**Background**

A robot builder needs a servo motor for one joint of a small six-axis arm, for new arms and as a spare. The motor sits inside the arm's casting, drives the gearbox directly and must hold the joint when power fails. We build motors.

**Goals**

- 1 kW: 3.2 N m at 3,000 rpm continuously, 9.6 N m peak, on a 325 V link.
- Holds 5 N m without current. Its 24 V release supply may sag by 10%.
- Carries 400 N across the shaft, 27 mm ahead of the mounting face.
- A spare runs on the controller's stored commutation angle.
- 8,000 a year at a factory cost of 260 euros.

**Constraints**

- Mounting: pilot 80 h7 x 5 with a root groove 77.5 x 2 for the arm's O-ring; four M6 screws on a 75 mm square, put in from the motor's side.
- Shaft: 19 k6 x 45, ending 48 mm ahead of the mounting face, with a 6 x 6 x 32 key and an M6 centre thread.
- Room behind the mounting face: 200 mm long and 100 mm square. The lead exit may reach 60 mm from the axis. Mass at most 6.5 kg.
- Air at 40 C. The arm cools the motor like an aluminium plate of 300 x 300 x 20 mm. IP54, with gearbox oil at the front.
- The controller reads a resolver (7 V, 10 kHz) and a winding temperature sensor.
- Harness: six-way and two-way Mini-Fit Jr, eight-way Micro-Fit 3.0. Free leads of at least 250 mm that stand a pull of 80 N.
- Insulation and earthing to IEC 60034-1.
- Labour is dear: no coils laid by hand, and no shimming at assembly.

---

**What the joint asks of 100 mm square**

The M6 screws on a 75 mm square settle the flange. I make it 90 mm square, which leaves 5 mm a side in the arm. A round body of 89.5 mm with flat pads fits behind it, and pockets in its four corners let the screws in from behind.

Inside goes a stator of 85 mm with a 48 mm bore and a stack of 57.4 mm. The rotor is 47 mm across, so the gap is 0.5 mm. The magnetic shear on its surface is T/(2πr²L): 16 kPa at 3.2 N m and 48 kPa at 9.6 N m. That is reasonable for strong magnets with a path to a heat sink.

Eight poles at 3,000 rpm mean 200 Hz, so I use 0.35 mm electrical steel, 164 sheets each for stator and rotor.

**Coils a machine can lay**

A distributed winding for eight poles spans 45 degrees, about 25 mm of arc in mid-slot. Its ends would stand 12 mm or more out of the stack, cross one another and need forming. Twelve slots with one coil on each tooth need only 8.2 mm, and a needle winder lays them unattended.

The price is a 2.2 mm lane that must stay free in each slot. Beside it a coil side has 38 mm², and 46 turns of 0.75 mm wire go in. PPSU liners line the slots, moulded rings carry the coil heads, and a T-shaped strip later goes into the lane and parts the phases. The liners stand 2.3 mm out of the stack, which with their 0.5 mm wall gives 2.8 mm of creepage.

A four-layer board joins four coils in series for each phase. I estimate 0.79 N m per ampere, so 4.1 A rated and, with saturation, 13 A at peak. At 48 V per 1,000 rpm the motor makes 144 V at rated speed, well within the 325/√2 = 230 V that the link can give.

Sixteen magnets sit in two rows, 7.5 degrees apart. Cogging repeats every 15 degrees, so the rows' main ripples cancel. Glass tape binds the magnets, and a brass ring at each end gives metal for balancing.

**Where the brake goes**

The brake could sit behind the rear bearing. At 31 mm long it would push the resolver's far end from 20 to 51 mm beyond that bearing, and the resolver has only 0.3 mm between rotor and stator. I put the brake between stator and rear bearing. The resolver then stays close behind the bearing and can be set from the open end.

Six springs of 52 N press an armature on a friction disc and a counterplate. Two faces at 26.6 mm mean radius with a friction of 0.35 give 2 x 0.35 x 312 x 0.0266 = 5.8 N m. The disc floats on a square hub.

Shims would set the gap cheaply in parts but not in labour. Three spacers, faced to length, do it instead. The gap is 0.2 mm less 0.02 of nickel on the armature. Spacers and disc vary by 0.03 and the armature by 0.02, so a new brake has 0.10 to 0.26 mm.

The coil draws 0.8 A cold. At 130 C and 21.6 V that falls to 0.5 A, or 380 ampere-turns with 760 turns. I estimate a pull of 380 N across a gap worn to 0.3 mm, against 310 N of springs.

Brake dust must not reach the winding, so a moulded cap closes the rear coil heads and the board.

**Shaft and bearings**

The bearings are 127.5 mm apart. The 400 N at the key puts 530 N on the front bearing and 130 N on the rear. A 6205 in front follows from a 25 mm shaft behind the 19 mm end. With a rating of 14 kN, (14,000/530)³ million turns is about 100,000 hours at rated speed, so grease and not fatigue will end its life.

At the inner end of the output keyway the bending moment is 6.4 N m. A 15.5 mm round, less than what the keyway leaves, sees 29 MPa there with peak torque added. Tripled for the keyway's notch that is 87 MPa, against some 300 MPa that 42CrMo4 endures in fatigue even unhardened, so strength is no issue. I choose 42CrMo4 because the seal's track can be induction hardened.

The front bearing is clamped between a housing shoulder and the retainer. The rear 6203 floats on a wave washer, since the aluminium outgrows the shaft by about 0.1 mm over that span when 80 degrees warmer. An O-ring in its seat keeps it from creeping.

**Castings that earn their dies**

An extruded barrel with a separate front flange needs little tooling but adds a joint, screws and another fit between stator and front bearing. At 8,000 a year and 260 euros I die-cast housing, bracket and cover in A380. Machining is kept to fits, mounting faces and holes. The cover stays as cast, with 0.5 mm of play at its mouth. The rims of the housing's screw seats come sharp from the cutter, and a chamfer tool can't reach them beside the body. They would cut a fitter's fingers as the M6 screws go in, so an abrasive brush rounds them after machining, at the cost of a little time on each housing. The model doesn't show this rounding yet.

The stator is shrunk into the housing with 0.09 mm of interference. At 100 C the housing grows 0.06 mm more than the steel, so 0.03 remains, backed by retaining compound.

Stator sheets come from a progressive die and rotor sheets from a compound die. Coil rings, winding cap, brake bobbin and lead clamp are moulded in PPS-GF40. Armature and counterplate are blanked and ground. The hub is sintered, and retainer, yoke and spacers are turned. Bearings, seal, resolver, magnets, screws and plugs are bought.

**Oil outside, wires inside**

An FKM shaft seal with its spring side toward the gearbox, FKM O-rings at retainer and bracket, and a gasket moulded in one with the lead grommet close the case. The cover screws get bonded seals.

The sleeved phase wires and the sensor's wires pass the brake in cored ways in the bracket. All fourteen cores lie side by side on a rubber pad under a clamp, then turn through 180 degrees round its bollard into the two leads. With friction near 0.3 that turn carries 60% of a pull. Behind the clamp the wires coming from inside have slack loops.

The earth wire has its own screw on a bare pad, and bare bosses earth the cover.

**Putting it together**

The stator is wound, impregnated and dropped into the hot housing. The brake is built on its own and screwed into the open bracket. With the brake released, the bracket's bearing is pressed onto the rotor's shaft while the disc finds the hub. Rotor and bracket then enter the housing as one, guided by a sleeve in the front bearing and by the winding cap's bore. Circlip and retainer follow.

The resolver is turned to the commutation angle and clamped by its groove. Then come the lead clamp, gasket and cover, and the plugs are crimped on, so new leads mean new crimps. Removing the cover reaches resolver and wiring; the brake needs the bracket off.

**Check against the brief**

- 3.2 N m at 3,000 rpm: to be tested. I estimate 120 W of loss, the housing at 100 C and the winding at 130 C on the stated plate.
- 9.6 N m: to be tested. The power plug's pins are rated 13 A, so there is no margin at peak. How long a peak they bear on 0.75 mm² cores must be worked out before release.
- Holding 5 N m: 5.8 N m worked; the lining's friction is to be tested.
- Release at 21.6 V: to be tested. I expect it to fail near a gap of 0.34 mm, and wear can't be adjusted out. So I set the friction disc's wear limit at a gap of 0.30 mm, where the disc must be replaced. From 0.26 mm that leaves only 0.04 mm, and how many emergency stops it allows is to be tested before any motor ships.
- 400 N across the shaft: met, at 87 MPa with the notch against 300, and 530 N against a rating of 14,000. Grease life in a hot housing is to be tested.
- Stored commutation angle: the resolver can be set; its repeatability is to be tested.
- Resolver and sensor: the resolver is made for 7 V and 10 kHz. The sensor is a KTY84-130, and the buyer has yet to say whether the controller reads that type.
- Pilot, screws, shaft and plugs: met as drawn, with the pilot 80 h7 x 5, its groove 77.5 x 2, the holes on 75 mm, the 19 k6 shaft ending at 48 mm and all three plugs. On the lead side the bracket reaches just into the path of a straight 5 mm key, so those two screws need a ball-ended one.
- Room: met, with 176 mm of 200 behind the face, 90.3 mm of 100 over the labels and 54 mm of 60 at the lead exit.
- Mass: met. The drawn parts add up to about 5 kg, and even the specified 5.75 kg is under 6.5.
- Lead length: met, about 290 and 310 mm to the plugs against 250. The 80 N pull is to be tested.
- IP54, oil, insulation and earthing: to be tested.
- No hand-laid coils, no shims: met.
- 260 euros: not costed; parts and labour have to be priced before the dies are ordered. As-cast faces, needle winding and blanked brake plates serve it.

design.py (build123d, millimetres) builds the pieces and their assembly, and ends with product, the parts list, where each made piece names the folder of its shop programs. Its other words: bodies: what moves as one, the first standing still; joins: how the copies of a body hold; joints: a tree, each at 0 in the pose drawn; stops: copies that meet at the end of a range; springs: their two ends; cables: drawn only; order: each copy with the way it comes from, and how far; show: about six seconds of the product at work; part_of: the larger machine; in_place: wound, tied or threaded where it sits; yearly: how many are made in a year; spec: the ratings, loads, sizes and flows of such a product; drives: what moves each axis; tools: tool points with their payload; tolerances: datums, sizes and fits that matter, by piece. Part 1 of 2:

FILE: design.py
"""Robot axis servo motor, 90 mm flange, with holding brake and resolver."""

import functools
import math

from build123d import *


# Stations along the axis. Housing, bracket, cover, gasket, retainer and shaft share this datum.
BRACKET_Z = 36.5
HOUSING_Z = 60.5
FLANGE_Z = 176
PILOT_Z = 181

# Housing. Mounting face: pilot 80 h7, four holes for M6 on a 75 square.
HALF = 45
BODY_R = 44.75
FLANGE_CORNER = 6
EAR_T = 6
MOUNT_PITCH, MOUNT_HOLE = 75, 6.6
SPOT_D, SPOT_Z = 13, FLANGE_Z - EAR_T + 0.5  # square seats for the M6 heads, under the ears
PAD_HALF = 26.5
POCKET_Z, POCKET_R, POCKET_SCOOP = 144.5, 5, 3.5
BLEND = 1.2
DRAFT = 2
LEAN = math.tan(math.radians(DRAFT))
PILOT_D, PILOT_GROOVE_D, PILOT_GROOVE_W = 80, 77.5, 2
LEAD_IN = 0.5
EDGE_BREAK = 0.3  # of the flange's rim, its holes and the pilot's groove
SHUT_OFF = 4  # lean of the faces on which the halves of a die or mould shut on each other
SHUT_LEAN = math.tan(math.radians(SHUT_OFF))
SPIGOT_D, SPIGOT_H = 85.4, 5.5
STATOR_SEAT_D = 85
CHAMBER_R, CHAMBER_Z, LAND_WALL = 41.7, 170.5, 2
WEBS = ((0, 5.5, 155.5), (45, 6.5, 163))  # from boss to wall, the second under the retainer's screws: angle, thickness, z
LAND_AT, LAND_R = (PAD_HALF + POCKET_R + 0.5) * math.sqrt(2), POCKET_R + LAND_WALL
BOSS_R, BOSS_Z, BOSS_EDGE, SHOULDER_D = 32, 152, (5.5, 1.6), 46  # its edge is cut back from the coil heads
TIE_AT = [(x, y) for x in (22.2, -22.2) for y in (40.7, -40.7)]
TIE_L, TIE_HEAD_Z, TIE_THREAD, TIE_COUNTERBORE = 25, 44.5, 10.5, 6
CLEAR, CAP_HEAD = 3.4, 5.5  # hole for M3, and its socket head
FIT = 0.04  # play of a spigot, off its diameter

# Retainer and shaft seal (DIN 3760, 25 x 47 x 7)
RETAINER_D, RETAINER_PLAY, RETAINER_T, RETAINER_MOUTH = 74, 0.3, 4, 50.5
RETAINER_CIRCLE, RETAINER_SCREW_L, RETAINER_THREAD = 65, 10, 7
RETAINER_GAP = 0.3  # under its flange, so that its screws clamp even the narrowest bearing
RECESS_Z = PILOT_Z - RETAINER_T - RETAINER_GAP
COUNTERSINK = 6.8
SEAL_D, SEAL_OD, SEAL_W, SEAL_Z = 25, 47, 7, 171.7
SEAL_STOP_D, SEAL_STOP_T = 40, 1.2
CORD, CORD_GROOVE_W, CORD_GROOVE_DEEP = 1.5, 2, 1.15
RETAINER_CORD_Z, BRACKET_CORD_Z = 174, 63
CREEP_CORD_Z = 34  # this O-ring keeps the floating rear bearing from creeping in its warm seat

# Bearings, sealed and greased for life: bore, outside, width, shoulder of the inner ring
FRONT, FRONT_Z = (25, 52, 15, 33.6), 154
REAR, REAR_Z = (17, 40, 12, 24.4), 28
WAVE_OD, WAVE_ID, WAVE_T, WAVE_H, WAVE_BITE = 39.6, 33.2, 0.5, 1.9, 0.2
CIRCLIP_GROOVE_D, CIRCLIP_GROOVE_W, CIRCLIP_T = 23.9, 1.3, 1.2

# Stator, 12 slots, needle wound. Beside the needle's lane a coil side has 38 mm2, room for 54 turns in even layers; it takes 46.
SLOTS = 12
SHEET, SHEETS, STACK_Z = 0.35, 164, 86.4
STACK = SHEET * SHEETS
STACK_TOP = STACK_Z + STACK
STATOR_D, STATOR_BORE = STATOR_SEAT_D + 0.09, 48  # a housing at 100 C grows 0.06 more than the stack
TOOTH, SLOT_MOUTH, SLOT_CORNER, NEEDLE_LANE = 6.3, 2.6, 0.75, 2.2
SHOE_TIP, SHOE_ROOT, SLOT_BACK = 24.5, 26, 37.5  # along the tooth
LINER_T, LINER_PLAY, LINER_OVER = 0.5, 0.02, 2.3  # 2.8 of creepage from wire to stack
LINER_L = STACK + 2 * LINER_OVER
SEPARATOR_T, SEPARATOR_R, SEPARATOR_HEAD, SEPARATOR_OVER = 1, 37.9, 0.6, 3.3
SEPARATOR_L = STACK + 2 * SEPARATOR_OVER
BOBBIN_R, BOBBIN_FOOT, BOBBIN_H, SADDLE_H = 40.8, 2.4, 9, 3.2  # its rim centres the winding cap within the stack's outline
BOBBIN_PLAY, LAND_PLAY = 0.1, 0.25
BOBBIN_FLAT = BOBBIN_R - 0.7  # on the rim; it keeps the gate's vestige 0.9 off the winding cap
COIL_IN, COIL_OUT = 26.45, 36.8
COIL_LEAD_AT, COIL_LEAD_D = (32.5, 4.5), 0.8
BOARD_OD, BOARD_ID, BOARD_T = 80, 50.8, 1.6  # its bore has 0.8 of play round the winding cap's skirt
BOARD_Z = STACK_Z - BOBBIN_H - BOARD_T
COIL_LEAD_HOLE, PHASE_HOLE = 1.1, 1.3
WIRE_R, PHASE_ANGLES = 38, (-9, 0, 9)  # where the wires leave the stator
SLEEVE_OD, SLEEVE_ID, SLEEVE_L = 2.4, 1.8, 42
SENSOR_ANGLE, SENSOR_R, SENSOR_D, SENSOR_L = 180, 33.3, 3, 7  # over its double sleeve
SENSOR_Z = STACK_Z - SEPARATOR_OVER - SENSOR_D / 2
BOARD_NOTCH_AT, BOARD_NOTCH_R = 39, 2.6  # for the sensor's wires
SHROUD_Z, SHROUD_T, SHROUD_OD, SHROUD_BORE, SKIRT_Z, SENSOR_HOLE = 73.9, 1.1, 84.2, 47.7, 79.2, 3.2  # the winding cap
SHROUD_ROUND = 0.6  # its inside corners; the outside ones are a wall larger

# Rotor, 8 poles in two staggered rows
POLES, STAGGER = 8, 7.5
CORE_D, RIB_W, RIB_H = 40, 1, 0.6
MAGNET_EDGE, MAGNET_L, GLUE = 1.1, STACK / 2 - 0.1, 0.04
BAND_D, BAND_T = 47, 0.3
BALANCE_D, BALANCE_T = 46.5, 4

# Shaft. Output end: 19 k6 x 45, key DIN 6885 A 6 x 6 x 32, centre thread M6.
OUT_D, OUT_Z, OUT_L = 19, 179, 45
OUT_SEAT_D, OUT_SEAT_FIT = OUT_D + 0.01, (-0.008, 0.005)  # the limits of k6
KEY_W, KEY_DEEP, KEY_HUB_DEEP = 6, 3.5, 2.8
KEYWAY_W, KEYWAY_CORNER = KEY_W - 0.03, 0.5  # tight seat P9 in the shaft; corner in the hub
OUT_KEY_L, OUT_KEY_Z, HUB_KEY_L = 32, 203, 14
END_THREAD, END_THREAD_L = 6, 14
COLLAR_D, ROTOR_BORE, HUB_BORE, NECK_D = 31, 25, 22, 21.5
TAIL_THREAD, TAIL_THREAD_L, TAIL_WASHER = 4, 9, (12, 4.3, 2.5)
PRESS = 0.02  # at most, of the brake's hub, which its key drives
HUB_SEAT_FIT = (-0.006, 0)  # in the hub's H5 bore it is always tight, and keeps the hub off the armature

# At 130 C and on 21.6 V the coil has 380 ampere-turns; with the iron's drop it pulls 380 N across a gap worn to 0.3, against 310 N.
YOKE_Z, YOKE_H, BRAKE_D, YOKE_BORE = 41, 19.5, 72, 23.5
GROOVE_IN, GROOVE_OUT, GROOVE_DEEP = 21.5, 30.5, 14.5
GROOVE_Z = YOKE_Z + YOKE_H - GROOVE_DEEP
SPOOL_H, SPOOL_WALL, SPOOL_R, SPOOL_PLAY, WOUND_R = 14.3, 1, 29.9, 0.2, 29.7
SPOOL_ROUND = SPOOL_WALL / 2
SPOOL_BORE_R, SPOOL_CORE_R = GROOVE_IN + SPOOL_PLAY, GROOVE_IN + SPOOL_PLAY + SPOOL_WALL
BRAKE_LEAD_R, BRAKE_LEAD_HOLE, BUSH_L = 28, 4, 12  # the leads leave through the yoke's back
SPRINGS, SPRING_R, SPRING_HOLE, SPRING_DEEP = 6, 16.5, 6.5, 15
SPRING_OD, SPRING_WIRE, SPRING_COILS, SPRING_FREE = 6, 1, 9, 21
AIR_GAP, ARMATURE_T, DISC_T, PLATE_T = 0.2, 4.8, 3.5, 2.8
GAP_BAND, ARMATURE_BAND = 0.03, 0.02  # either way, of spacers and disc, and of the armature before plating: they set the air gap
SPRING_FITTED = SPRING_DEEP + AIR_GAP
ARMATURE_Z = YOKE_Z + YOKE_H + AIR_GAP
DISC_Z = ARMATURE_Z + ARMATURE_T
PLATE_Z = DISC_Z + DISC_T
POST_R, POST_ANGLE, YOKE_SCREW_ANGLE, YOKE_THREAD = 33, 90, 30, 7
DOWEL_ANGLE, DOWEL_D, DOWEL_L, DOWEL_PROUD = 240, 3, 10, 4  # ISO 2338, clocks the brake on the bracket
DOWEL_SEAT, DOWEL_HOLE = DOWEL_D - 0.02, DOWEL_D + 0.2
SPACER_D, SPACER_BORE, SPACER_L = 5.5, 3.2, AIR_GAP + ARMATURE_T + DISC_T
NOTCH_W, PLATE_BORE = 5.7, 46.5
DISC_D, DISC_FACE_D, DISC_WEB = 59.6, 47, 2.5
DISC_COLLAR_D, DISC_COLLAR_H, DISC_LEAD = 43.6, 6.5, 0.8
HUB_SQUARE, HUB_CORNER, HUB_L, HUB_PLAY, HUB_LEAD = 30, 4, 16, 0.1, 0.4
HUB_Z = DISC_Z + 0.7
SHIELD_D, SHIELD_BORE, SHIELD_T = 46, 22.5, 0.5

# Resolver, size 15
RESOLVER_D, RESOLVER_H, RESOLVER_BORE, RESOLVER_GAP_D = 36.83, 16, 9.52, 20
RESOLVER_RIM, RESOLVER_GROOVE_W, RESOLVER_GROOVE_D = 2.36, 1.98, 34.3
RESOLVER_TOP = 24.1
RESOLVER_Z = RESOLVER_TOP - RESOLVER_H
TAIL_Z = RESOLVER_Z + 0.5  # short of the rotor's end, so that the washer clamps it
RIM_PROUD = 0.2  # of the boss, so that the clamps bear on the rim
TAIL_BOSS_R, TAIL_BOSS_Z, LUG_R, LIP_D = 24.5, RESOLVER_TOP - RESOLVER_RIM + RIM_PROUD, 4, 33
CLAMP_R, CLAMP_ANGLE, CLAMP_D, CLAMP_FLAT, CLAMP_T, CLAMP_THREAD = 23.5, 30, 12.2, 4.5, 1.5, 6
CLAMP_SLOPE = RIM_PROUD / (LUG_R + CLAMP_R - RESOLVER_D / 2)

# Rear bracket
NARROW_HALF, WIDE_HALF, BRACKET_EAR_T = 18, 35, 2.5
NOTCH_X, NOTCH_Z = 36.3, 41
OUTLET_HALF, OUTLET_Y, OUTLET_Z, OUTLET_SLOPE = 13, 54, 43, 25
OUTLET_WALL = 2
CHANNEL_Y, RAMP = 33, 36
WAY_R, WAY_W, WAYS = 37.5, 4.4, ((0, 9.5), (SENSOR_ANGLE, 3))  # wire ways past the brake: middle and half angle
ROOM_R, FLOOR_Z = 38.5, 42.5
HAUNCH_R = 37.7  # the foot of the room's wall beside the window of the wires' way
REGISTER_D, REGISTER_Z = 82, 34.5
CORE_OUT_AT, CORE_OUT, CORE_OUT_Z = (30, 37.5), (11, 5.5), 55
EARTH_R, EARTH_ANGLE, EARTH_PAD_R, EARTH_Z = 31, -25, 4.5, 33.7  # a milled pad, masked against the paint
EARTH_HEADING, TERMINAL_T, LOCK_WASHER = 75, 0.7, (6.2, 3.4, 0.8)

# Cord anchorage. All cores lie side by side between a rubber pad on the bracket's anvil and the lead clamp, and go round its bollard
# into the leads. They turn through 180 degrees, so that of a pull of 100 N the grip has to hold 40.
ANVIL_Y, ANVIL_HALF, ANVIL_Z = 26, 16.5, 22.3
ANVIL_CORE_AT, ANVIL_CORE_R, ANVIL_CORE_Z = (12.2, 22.6), 1.9, 29  # cores in its roots
GRIP_Z, GRIP_H, GRIP_HALF, GRIP_PAD_T = 26, 7, 10.3, 2
GRIP_GAP, GRIP_STEP, GRIP_STEP_X, GRIP_T = 3, 0.5, 2.2, 6.5  # over the anvil; the step reaches the thin cores
GRIP_ROOM_HALF = GRIP_HALF + 0.35  # between the feet, at their soles
GRIP_SCREW_X, GRIP_SCREW_L, GRIP_THREAD = 13.5, 12, 7
BOLLARD_R, BOLLARD_RUN, BOLLARD_WEB = 4.3, 11, 2.4

# Rear cover, gasket and grommet
GASKET_T = 1
BEAD_R, BEAD_W, BEAD_H = 43, 1.4, 0.3  # the bead alone is squeezed, by 23%
COVER_TOP, LIP_T = BRACKET_Z - GASKET_T, 2
COVER_R, COVER_FLAT, COVER_PAD_HALF, COVER_TAPER, COVER_EDGE = 43.8, 44.1, 17, 0.7, 2
COVER_FLOOR, COVER_ROOM_R, COVER_DISH = 4, 39, (6, 1.5)  # the dish clears the resolver's screw
COVER_PLAY = 0.5  # of its drafted mouth round the bracket's register; both stay as cast
COVER_SCREW_R, COVER_SEAT_T, WELL_D, WELL_WALL = 36, 4, 7.9, 1.6
BONDED_SEAL = (7.5, 3.6, 1)  # under each cover screw, which lies within the gasket
GROMMET_Y, GROMMET_L, GROMMET_W, GROMMET_H = 48.5, 19, 7.6, 4
POWER_X, POWER_D, SIGNAL_X, SIGNAL_D = 5, 5.6, -5.3, 5
GROMMET_TIGHT, LEAD_TIGHT = 0.2, 0.4

# Shaft cap and labels
CAP_D, CAP_H, CAP_DOME, CAP_TOP_T = 22.4, 49, 7, 1.8
CAP_BRIM_D, CAP_BRIM_T, CAP_FLUTES, CAP_FLUTE = 33, 1.2, 36, 0.2
CAP_RIB_W, CAP_RIB_R, CAP_RIB_H, CAP_RIB_EDGE = 9.2, 13.8, 43, 2
CAP_PIP_R, CAP_DIMPLE_R, CAP_DIMPLE = 1.5, 3.5, 0.5
LABEL_T, PLATE_LABEL, PLATE_LABEL_Z = 0.15, (45, 79), 101.5
TRIANGLE_SIDE, TRIANGLE_CORNER, TRIANGLE_TOP = 30, 1.8, 174

ON_BASE = (Align.CENTER, Align.CENTER, Align.MIN)


def polar(radius, angle):
    return radius * math.cos(math.radians(angle)), radius * math.sin(math.radians(angle))


def circle_of(radius, count, start):
    return [polar(radius, start + 360 * k / count) for k in range(count)]


MOUNT_AT = [(x * MOUNT_PITCH / 2, y * MOUNT_PITCH / 2) for x in (1, -1) for y in (1, -1)]
RETAINER_AT = circle_of(RETAINER_CIRCLE / 2, 4, 45)
COVER_AT = circle_of(COVER_SCREW_R, 4, 45)
POST_AT = circle_of(POST_R, 3, POST_ANGLE)
YOKE_AT = circle_of(POST_R, 3, YOKE_SCREW_ANGLE)
SPRING_AT = circle_of(SPRING_R, SPRINGS, 0)
CLAMP_AT = circle_of(CLAMP_R, 3, CLAMP_ANGLE)
LANDS_AT = circle_of(LAND_AT, 4, 45)
EARTH_AT = polar(EARTH_R, EARTH_ANGLE)
DOWEL_AT = polar(POST_R, DOWEL_ANGLE)
BRAKE_LEAD_AT = (BRAKE_LEAD_R, 0)
GRIP_AT = [(x, GRIP_Z) for x in (GRIP_SCREW_X, -GRIP_SCREW_X)]  # x and z
KNEE = Vector(ANVIL_Y + GRIP_GAP + BOLLARD_R, GRIP_Z + GRIP_H / 2)  # y and z of the centre of the cores' first bend
BOLLARD = KNEE + Vector(polar(BOLLARD_RUN, RAMP))


def level(z):
    return Plane.XY.offset(z)


def half_section(*points):
    """A closed outline of (radius, z), to be revolved about z."""
    with BuildSketch(Plane.XZ) as section:
        Polygon(*points, align=None)
    return section.sketch


def frustum(r0, z0, r1, z1):
    return half_section((0, z0), (r0, z0), (r1, z1), (0, z1))


def cones(places, r0, z0, r1, z1):
    """Drafted bosses or cores that stand at the given (x, y)."""
    with BuildPart() as bosses:
        with Locations(*[(x, y, z0) for x, y in places]):
            Cone(r0, r1, z1 - z0, align=ON_BASE)
    return bosses.part


def tapped(places, d, z, depth, way):
    """Blind tapped holes from the face at z, upward (way 1) or downward (-1): thread, run-out and drill point."""
    core = {3: 2.5, 4: 3.3, 6: 5}[d] / 2
    drilled = depth + 3 * (d - 2 * core)
    with BuildPart() as hole:
        revolve(half_section((0, 0), (d / 2, 0), (d / 2, way * depth), (core, way * depth), (core, way * drilled), (0, way * (drilled + 0.6 * core))), Axis.Z)
    return [Pos(x, y, z) * hole.part for x, y in places]


def pad(half, reach, angle):
    """A flat pad that faces the given way, its flanks drafted for the die's slide."""
    root = half + reach * LEAN
    with BuildSketch() as face:
        Polygon((0, -root), (reach, -half), (reach, half), (0, root), align=None, rotation=angle)
    return face.sketch


def outer_corners(sketch, beyond):
    return [v for v in sketch.vertices() if math.hypot(v.X, v.Y) > beyond]


# ---------------------------------------------------------------- castings

def corner_relief():
    """The recess along one corner of the housing, with the deeper screw pocket under the ear and its scooped floor."""
    far, root = HALF + 5, PAD_HALF + (HALF - PAD_HALF) * LEAN
    under_ear = Plane((MOUNT_PITCH / 2, MOUNT_PITCH / 2, FLANGE_Z - EAR_T), z_dir=(-LEAN, -LEAN, 1))
    floor = Plane((*polar(BODY_R, 45), POCKET_Z), z_dir=(LEAN, LEAN, 1))
    with BuildSketch() as notch:
        Polygon((root, root), (far, PAD_HALF - 5 * LEAN), (far, far), (PAD_HALF - 5 * LEAN, far), align=None)
        fillet(notch.vertices().sort_by_distance((0, 0, 0))[0], POCKET_R)
    with BuildPart() as relief:
        with BuildSketch(level(POCKET_Z - 5)):
            add(notch.sketch)
        extrude(amount=FLANGE_Z - POCKET_Z + 5)
        split(bisect_by=under_ear, keep=Keep.BOTTOM)
        split(bisect_by=floor, keep=Keep.TOP)
        fillet(relief.faces().sort_by(Axis.Z)[-1].edges().sort_by_distance((0, 0, FLANGE_Z))[:3], 2 * BLEND)
        fillet(relief.faces().sort_by(Axis.Z)[0].edges().sort_by_distance((0, 0, POCKET_Z))[:3], POCKET_SCOOP)
        with BuildSketch(level(HOUSING_Z - 1)) as flute:
            add(notch.sketch)
            Circle(BODY_R, mode=Mode.SUBTRACT)
            fillet(flute.vertices().sort_by_distance((0, 0, 0))[:2], BLEND)
        extrude(amount=POCKET_Z + 2 * POCKET_SCOOP - HOUSING_Z)
    return relief.part


@functools.cache
def housing_skin(back=HOUSING_Z, front=FLANGE_Z):
    with BuildPart() as skin:
        with BuildSketch(level(back)):
            RectangleRounded(2 * HALF, 2 * HALF, FLANGE_CORNER)
        extrude(amount=front - back)
        with PolarLocations(0, 4):
            add(corner_relief(), mode=Mode.SUBTRACT)
        rim = [e for e in skin.edges() if back + 1 < e.center().Z < FLANGE_Z - EAR_T + 1 and max(abs(e.center().X), abs(e.center().Y)) > HALF - 2]
        fillet(rim, BLEND)
    return skin.part


@functools.cache
def housing_chamber():
    """The cored room round the front bearing's boss. Four lands behind the screw pockets stop the stator and key its bobbin ring."""
    rise = (CHAMBER_Z - STACK_TOP) * LEAN
    with BuildPart() as room:
        revolve(half_section((0, STACK_TOP - 1), (CHAMBER_R, STACK_TOP - 1), (CHAMBER_R - 0.3, CHAMBER_Z), (BOSS_R + rise, CHAMBER_Z),
                             (BOSS_R, BOSS_Z + BOSS_EDGE[1]), (BOSS_R - BOSS_EDGE[0], BOSS_Z), (0, BOSS_Z)), Axis.Z)
        fillet(room.edges().group_by(Axis.Z)[-1], 1)
        add(cones(LANDS_AT, LAND_R, STACK_TOP - 2, LAND_R + rise / 2, CHAMBER_Z + 1), mode=Mode.SUBTRACT)
        for angle, thickness, z in WEBS:
            with BuildSketch(level(z)):
                with PolarLocations((BOSS_R + CHAMBER_R) / 2, 4, angle):
                    Rectangle(CHAMBER_R - BOSS_R + 4, thickness)
            extrude(amount=CHAMBER_Z + 1 - z, taper=-DRAFT, mode=Mode.SUBTRACT)
    return room.part


def make_housing():
    pilot, groove, recess, seat = PILOT_D / 2, PILOT_GROOVE_D / 2, RETAINER_D / 2, FRONT[1] / 2
    mouth, bore, floor, flank = SPIGOT_D / 2, STATOR_SEAT_D / 2, RECESS_Z, FLANGE_Z + PILOT_GROOVE_W
    with BuildPart() as housing:
        add(housing_skin())
        chamfer(housing.edges().group_by(Axis.Z)[-1], EDGE_BREAK)
        revolve(half_section((0, FLANGE_Z), (groove, FLANGE_Z), (groove, flank), (pilot - EDGE_BREAK, flank), (pilot, flank + EDGE_BREAK), (pilot, PILOT_Z - 1), (pilot - 1, PILOT_Z), (0, PILOT_Z)), Axis.Z)
        add(housing_chamber(), mode=Mode.SUBTRACT)
        revolve(half_section((0, HOUSING_Z), (mouth + LEAD_IN, HOUSING_Z), (mouth, HOUSING_Z + 1), (mouth, STACK_Z - 3), (bore, STACK_Z - 2), (bore, STACK_TOP), (0, STACK_TOP)), Axis.Z, mode=Mode.SUBTRACT)
        revolve(half_section((0, BOSS_Z - 1), (SHOULDER_D / 2, BOSS_Z - 1), (SHOULDER_D / 2, FRONT_Z), (seat, FRONT_Z), (seat, floor - 1), (seat + LEAD_IN, floor), (recess, floor), (recess, PILOT_Z - 0.3), (recess + 0.3, PILOT_Z), (0, PILOT_Z)), Axis.Z, mode=Mode.SUBTRACT)
        with Locations(*[(x, y, FLANGE_Z) for x, y in MOUNT_AT]):
            CounterSinkHole(MOUNT_HOLE / 2, MOUNT_HOLE / 2 + EDGE_BREAK, EAR_T + 2, 90)
        with BuildSketch(level(SPOT_Z)):
            with Locations(*MOUNT_AT):
                Circle(SPOT_D / 2)
        extrude(amount=-2, mode=Mode.SUBTRACT)
        add(tapped(RETAINER_AT, 3, floor, RETAINER_THREAD, -1), mode=Mode.SUBTRACT)
        add(tapped(TIE_AT, 3, HOUSING_Z, TIE_THREAD, 1), mode=Mode.SUBTRACT)
    return housing.part


@functools.cache
def bracket_outline(side_half=NARROW_HALF, outlet=True):
    with BuildSketch() as outline:
        Circle(BODY_R)
        for half, angle in ((side_half, 0), (WIDE_HALF, 90), (side_half, 180), (PAD_HALF, 270)):
            add(pad(half, HALF, angle))
        if outlet:
            add(pad(OUTLET_HALF, OUTLET_Y, 90))
        roots = [v for arc in outline.edges().filter_by(GeomType.CIRCLE) if arc.length > 2 * BLEND for v in arc.vertices()]
        fillet([*roots, *(v for v in outer_corners(outline, BODY_R + 1) if abs(v.X) > OUTLET_HALF + 1 or v.Y > HALF + 1)], BLEND)
    return outline.sketch


def outlet_roof(drop=0):
    return Plane((0, OUTLET_Y, OUTLET_Z - drop), z_dir=(0, math.sin(math.radians(OUTLET_SLOPE)), math.cos(math.radians(OUTLET_SLOPE))))


@functools.cache
def bracket_skin(back=BRACKET_Z, front=HOUSING_Z):
    ear_z = HOUSING_Z - BRACKET_EAR_T
    with BuildPart() as outlet:
        with BuildSketch(level(back)) as plan:
            add(pad(OUTLET_HALF, OUTLET_Y, 90))
            fillet(plan.vertices().group_by(Axis.Y)[-1], BLEND)
            Rectangle(2 * HALF, 2 * (HALF - 1), mode=Mode.SUBTRACT)
        extrude(amount=front - back)
        split(bisect_by=outlet_roof(), keep=Keep.BOTTOM)
    with BuildPart() as notch:
        with BuildSketch(Plane.YZ.offset(NOTCH_X)):
            inner = NARROW_HALF + (HALF - NOTCH_X) * LEAN
            Polygon((inner, NOTCH_Z), (WIDE_HALF - 6, NOTCH_Z), (WIDE_HALF - 6, ear_z), (inner, ear_z), align=None)
        extrude(amount=HALF - NOTCH_X + 1, taper=-DRAFT)
        fillet(notch.edges().sort_by_distance((NOTCH_X, inner, NOTCH_Z))[:3], BLEND)
        split(bisect_by=Plane.XZ.offset(-PAD_HALF - 1), keep=Keep.TOP)
        mirror(about=Plane.XZ)
        mirror(about=Plane.YZ)
    with BuildPart() as skin:
        with BuildSketch(level(back)):
            add(bracket_outline(outlet=False))
        extrude(amount=ear_z - back)
        with BuildSketch(level(ear_z)):
            add(bracket_outline(PAD_HALF, False))
        extrude(amount=front - ear_z)
        add(notch.part, mode=Mode.SUBTRACT)
        add(outlet.part)
    return skin.part


@functools.cache
def bracket_boss(stock=0):
    """The rear bearing's boss, with three lugs for the resolver's clamps and the anvil of the lead clamp; beside it the earth's pad."""
    back, root = TAIL_BOSS_Z - stock, REGISTER_Z + 1
    with BuildPart() as boss:
        with BuildSketch(level(ANVIL_Z)):
            Rectangle(2 * ANVIL_HALF, ANVIL_Y + stock / 2, align=(Align.CENTER, Align.MIN))
        extrude(amount=root - ANVIL_Z, taper=-1)
        if not stock:
            split(bisect_by=Plane.XZ.offset(-ANVIL_Y), keep=Keep.TOP)
        revolve(frustum(TAIL_BOSS_R, back, TAIL_BOSS_R + 0.5, root), Axis.Z)
        add(cones(CLAMP_AT, LUG_R, back, LUG_R + 0.5, root))
        add(cones([EARTH_AT], EARTH_PAD_R, EARTH_Z - stock, EARTH_PAD_R + 0.1, root))
    return boss.part


@functools.cache
def bracket_ways():
    """The cored way for the wires, up a ramp from the anvil and under the outlet's roof, and two cores in the heavy corners."""
    half, start, front = OUTLET_HALF - OUTLET_WALL, REGISTER_Z - 1, OUTLET_Y - OUTLET_WALL
    ramp = Plane((0, ANVIL_Y + 0.7, REGISTER_Z), z_dir=(0, *polar(1, RAMP + 90)))
    with BuildPart() as under_floor:
        with Locations((0, CHANNEL_Y, start)):
            Box(2 * OUTLET_HALF, CHANNEL_Y, FLOOR_Z, align=(Align.CENTER, Align.MAX, Align.MIN))
        split(bisect_by=ramp, keep=Keep.TOP)
    with BuildPart() as ways:
        with BuildSketch(level(start)) as plan:
            with Locations((0, front)):
                Rectangle(2 * half, front - ANVIL_Y - 0.6, align=(Align.CENTER, Align.MAX))
            fillet(plan.vertices().group_by(Axis.Y)[-1], 2)
        extrude(amount=OUTLET_Z + 4 - start, taper=DRAFT)
        split(bisect_by=outlet_roof(OUTLET_WALL + 0.2), keep=Keep.BOTTOM)
        add(under_floor.part, mode=Mode.SUBTRACT)
        with BuildSketch(level(start)):
            with Locations(CORE_OUT_AT, (-CORE_OUT_AT[0], CORE_OUT_AT[1])):
                SlotOverall(*CORE_OUT, rotation=90)
        extrude(amount=CORE_OUT_Z - start, taper=DRAFT)
    return ways.part


def wire_ways(end):
    """The cored ways of the phases and the sensor's wires, from the floor of the brake's room to the level end."""
    with BuildPart() as ways:
        with BuildSketch(level(FLOOR_Z)):
            for middle, half in WAYS:
                SlotArc(Edge.make_circle(WAY_R, start_angle=-half, end_angle=half), WAY_W, rotation=middle)
        extrude(amount=abs(end - FLOOR_Z), dir=(0, 0, end - FLOOR_Z), taper=-1.5)
    return ways.part


def anvil_cores():
    return cones([ANVIL_CORE_AT, (-ANVIL_CORE_AT[0], ANVIL_CORE_AT[1])], ANVIL_CORE_R - 0.3, ANVIL_CORE_Z, ANVIL_CORE_R, FLOOR_Z)


def window_haunch():
    """Where the wires' way opens into the brake's room the wall leans more, so that the window's edge is a good shut-off."""
    rise = (ROOM_R - HAUNCH_R) / SHUT_LEAN
    with BuildPart() as haunch:
        revolve(half_section((HAUNCH_R, FLOOR_Z), (ROOM_R, FLOOR_Z), (ROOM_R, FLOOR_Z + rise)), Axis.Z)
        with BuildSketch(level(FLOOR_Z)):
            Rectangle(2 * OUTLET_HALF, HALF, align=(Align.CENTER, Align.MIN))
        extrude(amount=rise, taper=SHUT_OFF, mode=Mode.INTERSECT)
    return haunch.part


def make_bracket():
    spigot, top, seat = (SPIGOT_D - FIT) / 2, HOUSING_Z + SPIGOT_H, REAR[1] / 2
    groove, g0, g1 = SPIGOT_D / 2 - CORD_GROOVE_DEEP, BRACKET_CORD_Z - CORD_GROOVE_W / 2, BRACKET_CORD_Z + CORD_GROOVE_W / 2
    nest, shield, resolver = (BRAKE_D + FIT) / 2, SHIELD_D / 2 + 0.1, (RESOLVER_D + FIT) / 2
    creep, c0, c1 = seat + CORD_GROOVE_DEEP, CREEP_CORD_Z - CORD_GROOVE_W / 2, CREEP_CORD_Z + CORD_GROOVE_W / 2
    with BuildPart() as bracket:
        add(bracket_skin())
        add(bracket_boss())
        revolve(frustum(REGISTER_D / 2, REGISTER_Z, REGISTER_D / 2, BRACKET_Z), Axis.Z)
        revolve(half_section((0, HOUSING_Z), (spigot, HOUSING_Z), (spigot, g0), (groove, g0), (groove, g1), (spigot, g1), (spigot, top - LEAD_IN), (spigot - LEAD_IN, top), (0, top)), Axis.Z)
        revolve(half_section(
            (0, TAIL_BOSS_Z), (resolver + 0.3, TAIL_BOSS_Z), (resolver, TAIL_BOSS_Z + 0.3), (resolver, RESOLVER_TOP), (LIP_D / 2, RESOLVER_TOP), (LIP_D / 2, REAR_Z - WAVE_H),
            (seat, REAR_Z - WAVE_H), (seat, c0), (creep, c0), (creep, c1), (seat, c1), (seat, YOKE_Z - SHIELD_T - 0.3), (seat + 0.3, YOKE_Z - SHIELD_T),
            (shield, YOKE_Z - SHIELD_T), (shield + 0.3, YOKE_Z), (nest, YOKE_Z), (nest, FLOOR_Z - 0.3), (nest + 0.3, FLOOR_Z),
            (ROOM_R - 0.5, FLOOR_Z), (ROOM_R, top - 1), (ROOM_R + 1, top), (0, top)), Axis.Z, mode=Mode.SUBTRACT)
        add(window_haunch())
        add([bracket_ways(), wire_ways(top + 1), wire_ways(REGISTER_Z - 1), anvil_cores()], mode=Mode.SUBTRACT)
        with Locations(*[Location((x, y, BRACKET_Z), (180, 0, 0)) for x, y in TIE_AT]):
            CounterBoreHole(CLEAR / 2, TIE_COUNTERBORE / 2, TIE_HEAD_Z - BRACKET_Z, HOUSING_Z - BRACKET_Z)
        with BuildSketch(level(EARTH_Z)):
            for places, d in ((YOKE_AT, CLEAR), ([*COVER_AT, EARTH_AT], 3), ([DOWEL_AT], DOWEL_SEAT), ([BRAKE_LEAD_AT], BRAKE_LEAD_HOLE + 0.5)):
                with Locations(*places):
                    Circle(d / 2)
        extrude(amount=FLOOR_Z - EARTH_Z, mode=Mode.SUBTRACT)
        add(tapped(CLAMP_AT, 3, TAIL_BOSS_Z, CLAMP_THREAD, 1), mode=Mode.SUBTRACT)
        with Locations(Plane.XZ.offset(-ANVIL_Y)):
            add(tapped(GRIP_AT, 3, 0, GRIP_THREAD, 1), mode=Mode.SUBTRACT)
    return bracket.part


def cover_outline(inset):
    with BuildSketch() as outline:
        Circle(COVER_R - inset)
        for angle in range(0, 360, 90):
            add(pad(COVER_PAD_HALF - inset, COVER_FLAT - inset, angle))
        fillet(outline.edges().filter_by(GeomType.CIRCLE).vertices(), BLEND)
        fillet(outer_corners(outline, COVER_R + 2), 2.5)
    return outline.sketch


@functools.cache
def cover_skin():
    lip_z = COVER_TOP - LIP_T
    with BuildPart() as skin:
        loft([cover_outline(COVER_TAPER), level(lip_z) * cover_outline(0)], ruled=True)
        fillet(skin.edges().group_by(Axis.Z)[0], COVER_EDGE)
        with BuildSketch(level(lip_z)):
            add(bracket_outline())
        extrude(amount=LIP_T)
    return skin.part


@functools.cache
def cover_room():
    mouth, well = (REGISTER_D + COVER_PLAY) / 2, WELL_D / 2 + WELL_WALL
    with BuildPart() as room:
        revolve(frustum(COVER_ROOM_R, COVER_FLOOR, mouth, COVER_TOP), Axis.Z)
        fillet(room.edges().group_by(Axis.Z)[0], 1.5)
        revolve(frustum(COVER_DISH[0], COVER_FLOOR - COVER_DISH[1], sum(COVER_DISH), COVER_FLOOR), Axis.Z)
        with BuildSketch():
            with PolarLocations(COVER_SCREW_R + well, 4, 45):
                SlotCenterToCenter(2 * well, 2 * (well + 1.2))
        extrude(amount=REGISTER_Z, taper=1.3, mode=Mode.SUBTRACT)
    return room.part


def make_cover():
    with BuildPart() as cover:
        add(cover_skin())
        add(cover_room(), mode=Mode.SUBTRACT)
        add(cones(COVER_AT, WELL_D / 2 + 0.8, 0, WELL_D / 2, REGISTER_Z - COVER_SEAT_T), mode=Mode.SUBTRACT)
        add(cones(COVER_AT, CLEAR / 2 + 0.2, REGISTER_Z - COVER_SEAT_T, CLEAR / 2, REGISTER_Z), mode=Mode.SUBTRACT)
        with BuildSketch(level(COVER_TOP - LIP_T)):
            with Locations((0, GROMMET_Y)):
                SlotOverall(GROMMET_L, GROMMET_W)
        extrude(amount=LIP_T, taper=DRAFT, mode=Mode.SUBTRACT)
    return cover.part


def make_gasket():
    """The cover's gasket, moulded in one with the grommet of the two leads. Its bead runs round the register and the outlet."""
    margin = (OUTLET_WALL - BEAD_W) / 2
    with BuildPart() as gasket:
        with BuildSketch(level(COVER_TOP)):
            add(bracket_outline())
            Circle(REGISTER_D / 2 + 0.2, mode=Mode.SUBTRACT)
        extrude(amount=GASKET_T)
        with BuildSketch(level(BRACKET_Z)):
            for inset, mode in ((0, Mode.ADD), (BEAD_W, Mode.SUBTRACT)):
                Circle(BEAD_R - inset, mode=mode)
                RectangleRounded(2 * (OUTLET_HALF - margin - inset), OUTLET_Y - margin - inset, 2.4 - inset, align=(Align.CENTER, Align.MIN), mode=mode)
        extrude(amount=BEAD_H)
        with BuildSketch(level(COVER_TOP)):
            with Locations((0, GROMMET_Y)):
                SlotOverall(GROMMET_L + GROMMET_TIGHT, GROMMET_W + GROMMET_TIGHT)
        extrude(amount=-GROMMET_H)
        for x, d in ((POWER_X, POWER_D), (SIGNAL_X, SIGNAL_D)):
            with Locations((x, GROMMET_Y, BRACKET_Z)):
                Hole((d - LEAD_TIGHT) / 2)
    return gasket.part


def grip_profile():
    """The lead clamp seen from the side: its bar, the knee, the web up the ramp and the bollard, whose sole rests on the gasket under a pull."""
    face, back, low = ANVIL_Y + GRIP_GAP, ANVIL_Y + GRIP_T, GRIP_Z - GRIP_H / 2
    out, slope = Vector(polar(1, RAMP + 90)), math.tan(math.radians(RAMP))
    under = KNEE + out * (BOLLARD_R - BOLLARD_WEB)
    sole = BRACKET_Z + 0.2
    nose = BOLLARD + Vector(polar(BOLLARD_R, 12))
    with BuildSketch(Plane.YZ) as profile:
        with BuildLine():
            RadiusArc((face, KNEE.Y), KNEE + out * BOLLARD_R, BOLLARD_R)
            Line(KNEE + out * BOLLARD_R, BOLLARD + out * BOLLARD_R)
            RadiusArc(BOLLARD + out * BOLLARD_R, nose, BOLLARD_R)
            Polyline(nose, (under.X + (sole - under.Y) / slope, sole), (back, under.Y + (back - under.X) * slope),
                     (back, low + GRIP_T * LEAN), (face, low + GRIP_GAP * LEAN), (face, KNEE.Y))
        make_face()
    return profile.sketch


def make_lead_clamp():
    """Its feet come down on the anvil when the cores lie 0.4 to 0.8 deep in the pad."""
    reach = BOLLARD.X + BOLLARD_R + 1
    with BuildPart() as clamp:
        extrude(grip_profile(), amount=GRIP_HALF, both=True)
        with BuildSketch():
            Polygon((-GRIP_HALF, ANVIL_Y), (GRIP_HALF, ANVIL_Y), (GRIP_HALF - 0.4, reach), (0.4 - GRIP_HALF, reach), align=None)
        extrude(amount=OUTLET_Z, mode=Mode.INTERSECT)
        with BuildSketch(Plane.XZ.offset(-ANVIL_Y)):
            with Locations((0, GRIP_Z)):
                RectangleRounded(2 * ANVIL_HALF, GRIP_H, 1)
        extrude(amount=GRIP_T, dir=(0, 1, 0), taper=DRAFT)
        add(grip_room(), mode=Mode.SUBTRACT)
        with BuildSketch(Plane.XZ.offset(-ANVIL_Y)):
            with Locations(*GRIP_AT):
                Circle(CLEAR / 2)
        extrude(amount=-GRIP_T, mode=Mode.SUBTRACT)
    return clamp.part


def grip_room():
    """The room between the lead clamp's feet, for pad and cores."""
    half, face = GRIP_ROOM_HALF - GRIP_GAP * SHUT_LEAN, ANVIL_Y + GRIP_GAP
    with BuildPart() as room:
        with BuildSketch(level(ANVIL_Z - 1)):
            Polygon((-GRIP_ROOM_HALF, ANVIL_Y), (GRIP_ROOM_HALF, ANVIL_Y), (half, face), (GRIP_STEP_X + 0.2, face), (GRIP_STEP_X, face - GRIP_STEP), (-half, face - GRIP_STEP), align=None)
        extrude(amount=KNEE.Y - ANVIL_Z + 1)
    return room.part


def make_grip_pad():
    with BuildPart() as rubber:
        with BuildSketch():
            RectangleRounded(2 * GRIP_HALF, GRIP_H, 1)
        extrude(amount=GRIP_PAD_T)
    return rubber.part


# ---------------------------------------------------------------- front end and shaft

def make_retainer():
    rim, spigot, bore = (RETAINER_D - RETAINER_PLAY) / 2, (FRONT[1] - FIT) / 2, SEAL_OD / 2
    groove, g0, g1 = FRONT[1] / 2 - CORD_GROOVE_DEEP, RETAINER_CORD_Z - CORD_GROOVE_W / 2, RETAINER_CORD_Z + CORD_GROOVE_W / 2
    nose, floor, stop = FRONT_Z + FRONT[2], PILOT_Z - RETAINER_T, SEAL_Z - SEAL_STOP_T
    with BuildPart() as retainer:
        revolve(half_section(
            (SHOULDER_D / 2, nose), (spigot - LEAD_IN, nose), (spigot, nose + LEAD_IN), (spigot, g0), (groove, g0), (groove, g1), (spigot, g1), (spigot, floor),
            (rim - LEAD_IN, floor), (rim, floor + LEAD_IN), (rim, PILOT_Z - 0.3), (rim - 0.3, PILOT_Z), (RETAINER_MOUTH / 2, PILOT_Z), (bore, PILOT_Z - 2),
            (bore, SEAL_Z), (SEAL_STOP_D / 2, SEAL_Z), (SEAL_STOP_D / 2, stop), (SHOULDER_D / 2, stop)), Axis.Z)
        with Locations(*[(x, y, PILOT_Z) for x, y in RETAINER_AT]):
            CounterSinkHole(CLEAR / 2, COUNTERSINK / 2, RETAINER_T, 90)
    return retainer.part


FRONT_SEAT_D, REAR_SEAT_D, TRACK_D = FRONT[0] + 0.01, REAR[0] + 0.01, SEAL_D - 0.1  # the track is h11, and the bearing clears it
ROTOR_SEAT_D, HUB_SEAT_D, RESOLVER_SEAT_D = ROTOR_BORE + 0.06, HUB_BORE + PRESS, RESOLVER_BORE - 0.02
COLLAR_Z, HUB_TOP, SHAFT_TOP = STACK_TOP + BALANCE_T, HUB_Z + HUB_L, OUT_Z + OUT_L
CIRCLIP_Z = FRONT_Z + FRONT[2]
KEYWAYS = [(OUT_D, OUT_KEY_Z, OUT_KEY_L), (HUB_BORE, HUB_Z + HUB_L / 2, HUB_KEY_L)]
# Steps of the shaft from each end to the collar: diameter, z of its free end, lead-in
SHAFT_REAR = [(RESOLVER_SEAT_D, TAIL_Z, 0.5), (REAR_SEAT_D, RESOLVER_TOP, 0.5), (NECK_D, REAR_Z + REAR[2], 0.3),
              (HUB_SEAT_D, HUB_Z - 1, 0.25), (ROTOR_SEAT_D, HUB_TOP, 0.5), (COLLAR_D, COLLAR_Z, 0.3)]
SHAFT_FRONT = [(OUT_SEAT_D, SHAFT_TOP, 1), (TRACK_D, OUT_Z, 1), (FRONT_SEAT_D, CIRCLIP_Z, 0.3), (COLLAR_D, FRONT_Z, 0.3)]


def shaft_steps(steps, way):
    points, last = [], 0
    for d, z, lead in steps:
        points += [(last, z), (d / 2 - lead, z), (d / 2, z + way * lead)] if lead else [(last, z), (d / 2, z)]
        last = d / 2
    return points


def make_shaft():
    groove = CIRCLIP_GROOVE_D / 2
    with BuildPart() as shaft:
        revolve(half_section(*shaft_steps(SHAFT_REAR, 1), *reversed(shaft_steps(SHAFT_FRONT, -1))), Axis.Z)
        revolve(half_section((groove, CIRCLIP_Z), (COLLAR_D, CIRCLIP_Z), (COLLAR_D, CIRCLIP_Z + CIRCLIP_GROOVE_W), (groove, CIRCLIP_Z + CIRCLIP_GROOVE_W)), Axis.Z, mode=Mode.SUBTRACT)
        for d, z, length in KEYWAYS:
            with BuildSketch(Plane.YZ.offset(d / 2 - KEY_DEEP)):
                with Locations((0, z)):
                    SlotOverall(length, KEYWAY_W, rotation=90)
            extrude(amount=KEY_W, mode=Mode.SUBTRACT)
        for d, z, length, way in ((END_THREAD, SHAFT_TOP, END_THREAD_L, -1), (TAIL_THREAD, TAIL_Z, TAIL_THREAD_L, 1)):
            add(tapped([(0, 0)], d, z, length, way), mode=Mode.SUBTRACT)
            revolve(frustum(d / 2, z + way * d / 6, d / 2 + d / 6, z), Axis.Z, mode=Mode.SUBTRACT)
    return shaft.part


def cap_flutes(radius):
    with BuildSketch() as star:
        Polygon(*[polar(radius + CAP_FLUTE * (k % 2), 180 * k / CAP_FLUTES) for k in range(2 * CAP_FLUTES)], align=None)
    return star.sketch


def cap_rib(width, reach, height, edge):
    """The hump over the key, or its inside."""
    with BuildPart() as rib:
        with BuildSketch():
            with Locations((reach / 2, 0)):
                RectangleRounded(reach, width, edge + 0.5)
        extrude(amount=height, taper=0.55)
        fillet(rib.edges().group_by(Axis.Z)[-1], edge)
    return rib.part


@functools.cache
def cap_room():
    grip, top = OUT_D / 2 - 0.1, CAP_H - CAP_TOP_T
    with BuildPart() as room:
        revolve(frustum(grip + 0.45, 0, grip - 0.05, top), Axis.Z)
        fillet(room.edges().group_by(Axis.Z)[-1], CAP_DOME - 1 - CAP_TOP_T)
        add(cap_rib(KEY_W + 0.9, OUT_D / 2 + KEY_W - KEY_DEEP + 0.6, CAP_RIB_H - 1.8, 0.3))
    return room.part


@functools.cache
def cap_skin():
    r, waist = CAP_D / 2, CAP_H - CAP_DOME
    with BuildPart() as cap:
        revolve(frustum(r + 0.3, 0, r - 0.2, CAP_H), Axis.Z)
        fillet(cap.edges().group_by(Axis.Z)[-1], CAP_DOME - 1)
        loft([cap_flutes(r + 0.33), level(waist) * cap_flutes(r - 0.1)], ruled=True)
        add(cap_rib(CAP_RIB_W, CAP_RIB_R, CAP_RIB_H, CAP_RIB_EDGE))
        revolve(half_section((CAP_PIP_R, CAP_H), (CAP_PIP_R + 0.2, CAP_H - CAP_DIMPLE), (CAP_DIMPLE_R - 1, CAP_H - CAP_DIMPLE), (CAP_DIMPLE_R, CAP_H)), Axis.Z, mode=Mode.SUBTRACT)
        Cylinder(CAP_BRIM_D / 2, CAP_BRIM_T, align=ON_BASE)
    return cap.part


def make_cap():
    with BuildPart() as cap:
        add(cap_skin())
        add(cap_room(), mode=Mode.SUBTRACT)
    return cap.part


# ---------------------------------------------------------------- stator

def slot_corners():
    """One slot, centred on +x: shoe tip, shoe root and back corner of each flank, and the kink of its back."""
    half = 180 / SLOTS
    tip = SHOE_TIP * math.tan(math.radians(half)) - SLOT_MOUTH / 2 / math.cos(math.radians(half))
    flank = [Vector(u, v).rotate(Axis.Z, -half) for u, v in ((SHOE_TIP, tip), (SHOE_ROOT, TOOTH / 2), (SLOT_BACK, TOOTH / 2))]
    return [(p.X, p.Y) for p in flank] + [(SLOT_BACK / math.cos(math.radians(half)), 0)] + [(p.X, -p.Y) for p in reversed(flank)]


def stator_slot():
    inside = STATOR_BORE / 2 - 2
    with BuildSketch() as slot:
        Polygon((inside, -SLOT_MOUTH / 2), *slot_corners(), (inside, SLOT_MOUTH / 2), align=None)
        fillet([v for v in slot.vertices() if abs(v.Y) > SLOT_MOUTH], SLOT_CORNER - 0.1)
    return slot.sketch


def make_stator_lamination():
    with BuildPart() as lamination:
        with BuildSketch():
            Circle(STATOR_D / 2)
            Circle(STATOR_BORE / 2, mode=Mode.SUBTRACT)
            with PolarLocations(0, SLOTS):
                add(stator_slot(), mode=Mode.SUBTRACT)
        extrude(amount=SHEET)
    return lamination.part


def liner_line(inset):
    """The slot's wall, moved in by the inset: the corners of the liner's section."""
    corners = [Vector(p) for p in slot_corners()]
    normals = [(b - a).normalized().rotate(Axis.Z, 90) for a, b in zip(corners, corners[1:])]
    mitres = [normals[0], *((a + b) / (1 + a.dot(b)) for a, b in zip(normals, normals[1:])), normals[-1]]
    return [p + m * inset for p, m in zip(corners, mitres)]


def make_liner():
    with BuildPart() as liner:
        with BuildSketch():
            with BuildLine():
                outer = FilletPolyline(*liner_line(LINER_PLAY), radius=SLOT_CORNER)
                inner = FilletPolyline(*liner_line(LINER_PLAY + LINER_T), radius=SLOT_CORNER - LINER_T)
                Line(outer @ 0, inner @ 0)
                Line(outer @ 1, inner @ 1)
            make_face()
        extrude(amount=LINER_L, dir=(0, 0, 1))
    return liner.part

def make_separator():
    """A stiff T, pushed into the needle's lane: its stem parts two phases, and its head lies on the liner's lips and shuts the slot."""
    tip, root = liner_line(LINER_PLAY + LINER_T)[:2]
    wing = (tip + root) / 2
    side = [(tip.X, tip.Y), (wing.X, wing.Y), (wing.X + SEPARATOR_HEAD, wing.Y), (wing.X + SEPARATOR_HEAD, -SEPARATOR_T / 2), (SEPARATOR_R, -SEPARATOR_T / 2)]
    with BuildPart() as separator:
        with BuildSketch():
            Polygon(*side, *[(x, -y) for x, y in reversed(side)], align=None)
        extrude(amount=SEPARATOR_L)
    return separator.part


def make_bobbin():
    """Twelve saddles with their cheeks, on one rim. It lies on the stack at z = 0, its foot round the liners' ends.
    Its notches round the housing's lands clock the stator."""
    inner, outer = COIL_IN - 0.05, COIL_OUT + 0.05
    with BuildSketch() as rebate:
        add(stator_slot())
        offset(amount=BOBBIN_PLAY)
    with BuildPart() as tooth:
        with BuildSketch(Plane.YZ.offset(inner - 0.5)) as saddle:
            with Locations((0, BOBBIN_FOOT)):
                Rectangle(TOOTH - 2 * BOBBIN_PLAY, SADDLE_H - BOBBIN_FOOT, align=(Align.CENTER, Align.MIN))
            fillet(saddle.vertices().group_by(Axis.Y)[-1], 0.7)
        extrude(amount=outer - inner + 1)
        for middle, width, height in ((inner - 0.75, 8, BOBBIN_H - 2), (outer + 0.75, 16, BOBBIN_H)):
            with BuildSketch(level(BOBBIN_FOOT)):
                with Locations((middle, 0)):
                    Rectangle(1.5, width)
            extrude(amount=height - BOBBIN_FOOT, taper=0.6)
    with BuildPart() as bobbin:
        with BuildSketch():
            Circle(BOBBIN_R)
            Circle(inner - 1.5, mode=Mode.SUBTRACT)
            with Locations((BOBBIN_FLAT, 0)):
                Rectangle(BOBBIN_R, BOBBIN_R, align=(Align.MIN, Align.CENTER), mode=Mode.SUBTRACT)
            with PolarLocations(0, SLOTS):
                add(rebate.sketch, mode=Mode.SUBTRACT)
                Rectangle(SHOE_ROOT, 6.4, align=(Align.MIN, Align.CENTER), mode=Mode.SUBTRACT)
        extrude(amount=BOBBIN_FOOT)
        with PolarLocations(0, SLOTS, 180 / SLOTS):
            add(tooth.part)
        with Locations(*LANDS_AT):
            Hole(LAND_R + LAND_PLAY)
        add(cones(LANDS_AT, LAND_R + LAND_PLAY, BOBBIN_FOOT, LAND_R + LAND_PLAY + 0.1, BOBBIN_H), mode=Mode.SUBTRACT)
    return bobbin.part


def make_coil():
    """The coil of the tooth on +x, about the stack's middle; start and finish point to the rear."""
    window, corner = TOOTH + 2 * LINER_T + 0.06, SADDLE_H - LINER_OVER

    def turn(u):
        build = (u * math.sin(math.pi / SLOTS) - NEEDLE_LANE / 2) / math.cos(math.pi / SLOTS) - window / 2
        with BuildSketch(Plane.YZ.offset(u)) as lap:
            RectangleRounded(window + 2 * build, STACK + 2 * (SADDLE_H + build), corner + build)
        return lap.sketch

    with BuildPart() as coil:
        loft([turn(COIL_IN), turn(COIL_OUT)], ruled=True)
        with BuildSketch(level(-STACK / 2)):
            with Locations(*[(COIL_LEAD_AT[0], side * COIL_LEAD_AT[1]) for side in (1, -1)]):
                Circle(COIL_LEAD_D / 2)
        extrude(amount=-(BOBBIN_H + BOARD_T + 0.6))
        with BuildSketch(Plane.YZ):
            RectangleRounded(window, STACK + 2 * SADDLE_H, corner)
        extrude(amount=SLOT_BACK, mode=Mode.SUBTRACT)
    return coil.part


GAPS = [360 * k / SLOTS for k in range(SLOTS)]
TEETH = [angle + 180 / SLOTS for angle in GAPS]
COIL_PADS = [Vector(COIL_LEAD_AT[0], side * COIL_LEAD_AT[1]).rotate(Axis.Z, angle) for angle in TEETH for side in (-1, 1)]
PHASE_PADS = [polar(WIRE_R, angle) for angle in PHASE_ANGLES]


def make_board():
    with BuildPart() as board:
        with BuildSketch():
            Circle(BOARD_OD / 2)
            Circle(BOARD_ID / 2, mode=Mode.SUBTRACT)
            with Locations(*COIL_PADS):
                Circle(COIL_LEAD_HOLE / 2, mode=Mode.SUBTRACT)
            with Locations(*PHASE_PADS):
                Circle(PHASE_HOLE / 2, mode=Mode.SUBTRACT)
            with Locations(polar(BOARD_NOTCH_AT, SENSOR_ANGLE)):
                Circle(BOARD_NOTCH_R, mode=Mode.SUBTRACT)
        extrude(amount=BOARD_T)
    return board.part


def make_sensor():
    with BuildPart() as sensor:
        with BuildSketch(Plane.YZ):
            RectangleRounded(SENSOR_D, SENSOR_D, 1.2)
        extrude(amount=-SENSOR_L)
    return sensor.part


def shroud_room():
    """The room in the winding cap, for the board and the coil heads."""
    wall, skirt, floor = SHROUD_OD / 2 - SHROUD_T, SHROUD_BORE / 2 + SHROUD_T, SHROUD_Z + SHROUD_T
    with BuildPart() as room:
        revolve(half_section((0, STACK_Z), (wall, STACK_Z), (wall - 0.15, floor), (skirt + 0.05, floor), (skirt, SKIRT_Z), (0, SKIRT_Z)), Axis.Z)
        fillet(room.edges().group_by(Axis.Z)[0], SHROUD_ROUND)
    return room.part


def make_winding_cap():
    """It shuts board, solder joints and coil heads off from the brake and its dust. Its bore guides the rotor clear of the teeth."""
    rim, bore = SHROUD_OD / 2, SHROUD_BORE / 2
    with BuildPart() as cap:
        revolve(half_section((bore, STACK_Z), (bore, SKIRT_Z), (bore + 0.06, SHROUD_Z), (rim - 0.15, SHROUD_Z), (rim, STACK_Z)), Axis.Z)
        fillet(cap.edges().group_by(Axis.Z)[0], SHROUD_ROUND + SHROUD_T)
        add(shroud_room(), mode=Mode.SUBTRACT)
        with BuildSketch(level(SHROUD_Z)):
            with Locations(*PHASE_PADS):
                Circle(SLEEVE_OD / 2 + 0.05)
            with Locations(polar(WIRE_R, SENSOR_ANGLE)):
                Circle(SENSOR_HOLE / 2)
        extrude(amount=SHROUD_T, mode=Mode.SUBTRACT)
    return cap.part


def make_phase_sleeve():
    return ring(SLEEVE_OD, SLEEVE_ID, SLEEVE_L)


# ---------------------------------------------------------------- rotor

def make_rotor_lamination():
    with BuildPart() as lamination:
        with BuildSketch():
            Circle(CORE_D / 2)
            with PolarLocations(CORE_D / 2, POLES, 180 / POLES):
                RectangleRounded(2 * RIB_H, RIB_W, 0.2)
            Circle(ROTOR_BORE / 2, mode=Mode.SUBTRACT)
        extrude(amount=SHEET)
    return lamination.part


def make_magnet():
    """A loaf section: the crown's arc is tighter than the seat's, so that the edges are a third as thick."""
    seat = CORE_D / 2 + GLUE
    half = 180 / POLES - math.degrees((RIB_W / 2 + 0.1) / seat)
    with BuildPart() as magnet:
        with BuildSketch():
            with BuildLine():
                under = ThreePointArc(polar(seat, -half), (seat, 0), polar(seat, half))
                crown = ThreePointArc(polar(seat + MAGNET_EDGE, -half), (BAND_D / 2 - BAND_T, 0), polar(seat + MAGNET_EDGE, half))
                Line(under @ 0, crown @ 0)
                Line(under @ 1, crown @ 1)
            make_face()
        extrude(amount=MAGNET_L, dir=(0, 0, 1))
    return magnet.part


def ring(outside, bore, height, edge=0):
    with BuildPart() as part:
        with BuildSketch():
            Circle(outside / 2)
            Circle(bore / 2, mode=Mode.SUBTRACT)
        extrude(amount=height)
        if edge:
            chamfer(part.edges().filter_by(GeomType.CIRCLE), edge)
    return part.part


def make_band():
    return ring(BAND_D, BAND_D - 2 * BAND_T, STACK)


def make_balance_ring():
    return ring(BALANCE_D, ROTOR_BORE, BALANCE_T, LEAD_IN)


# ---------------------------------------------------------------- brake

def make_yoke():
    floor = YOKE_H - GROOVE_DEEP
    with BuildPart() as yoke:
        add(ring(BRAKE_D, YOKE_BORE, YOKE_H, 0.3))
        revolve(half_section((GROOVE_IN, floor), (GROOVE_OUT, floor), (GROOVE_OUT, YOKE_H), (GROOVE_IN, YOKE_H)), Axis.Z, mode=Mode.SUBTRACT)
        with Locations(*[(x, y, YOKE_H) for x, y in SPRING_AT]):
            Hole(SPRING_HOLE / 2, SPRING_DEEP)
        add(tapped(POST_AT, 3, YOKE_H, YOKE_THREAD, -1), mode=Mode.SUBTRACT)
        add(tapped(YOKE_AT, 3, 0, YOKE_THREAD, 1), mode=Mode.SUBTRACT)
        with Locations(BRAKE_LEAD_AT):
            Hole(BRAKE_LEAD_HOLE / 2)
        with Locations(Location((*DOWEL_AT, 0), (180, 0, 0))):
            CounterSinkHole(DOWEL_HOLE / 2, DOWEL_HOLE / 2 + 0.3, DOWEL_PROUD + 1, 90)
    return yoke.part


def make_brake_bobbin():
    """The coil's former, and its insulation from the yoke. The leads leave through the slot in one cheek."""
    side = [(SPOOL_BORE_R + 0.08, 0), (SPOOL_R, 0), (SPOOL_R, SPOOL_WALL - 0.1), (SPOOL_CORE_R, SPOOL_WALL)]
    with BuildPart() as spool:
        with BuildSketch(Plane.XZ) as section:
            Polygon((SPOOL_BORE_R, SPOOL_H / 2), *side, *[(r, SPOOL_H - z) for r, z in reversed(side)], align=None)
            fillet(section.vertices().group_by(Axis.X)[2], SPOOL_ROUND)
            fillet(section.vertices().group_by(Axis.X)[1], SPOOL_ROUND + SPOOL_WALL)
        revolve(axis=Axis.Z)
        with BuildSketch():
            SlotCenterPoint((SPOOL_R, 0), BRAKE_LEAD_AT, BRAKE_LEAD_HOLE - 1)
        extrude(amount=SPOOL_WALL, mode=Mode.SUBTRACT)
    return spool.part


def make_brake_coil():
    with BuildPart() as coil:
        add(ring(2 * WOUND_R, 2 * SPOOL_CORE_R, SPOOL_H - 2 * SPOOL_WALL))
        fillet(coil.edges().filter_by(GeomType.CIRCLE).sort_by(SortBy.RADIUS)[:2], SPOOL_ROUND)
    return coil.part


def make_potting():
    """The resin between the coil and the groove's outer wall."""
    side = [(GROOVE_OUT, 0), (SPOOL_R, 0), (SPOOL_R, SPOOL_WALL), (WOUND_R, SPOOL_WALL)]
    with BuildPart() as resin:
        revolve(half_section(*side, *[(r, SPOOL_H - z) for r, z in reversed(side)]), Axis.Z)
    return resin.part


def make_lead_bush():
    return ring(BRAKE_LEAD_HOLE + 0.1, BRAKE_LEAD_HOLE - 1, BUSH_L)


def make_dowel():
    with BuildPart() as dowel:
        Cylinder(DOWEL_D / 2, DOWEL_L, align=ON_BASE)
        chamfer(dowel.edges().filter_by(GeomType.CIRCLE), 0.3)
    return dowel.part


def make_spring():
    return ring(SPRING_OD, SPRING_OD - 2 * SPRING_WIRE, SPRING_FITTED)


def make_spacer():
    with BuildPart() as spacer:
        Cylinder(SPACER_D / 2, SPACER_L, align=ON_BASE)
        chamfer(spacer.edges().filter_by(GeomType.CIRCLE), 0.2)
        Hole(SPACER_BORE / 2)
    return spacer.part


def make_armature():
    with BuildPart() as armature:
        with BuildSketch():
            Circle(BRAKE_D / 2)
            Circle(YOKE_BORE / 2, mode=Mode.SUBTRACT)
            with PolarLocations(POST_R + 3, 3, POST_ANGLE):
                SlotCenterToCenter(6, NOTCH_W, mode=Mode.SUBTRACT)
        extrude(amount=ARMATURE_T)
    return armature.part


def make_counterplate():
    with BuildPart() as plate:
        add(ring(BRAKE_D, PLATE_BORE, PLATE_T))
        with Locations(*POST_AT):
            Hole(SPACER_BORE / 2)
    return plate.part
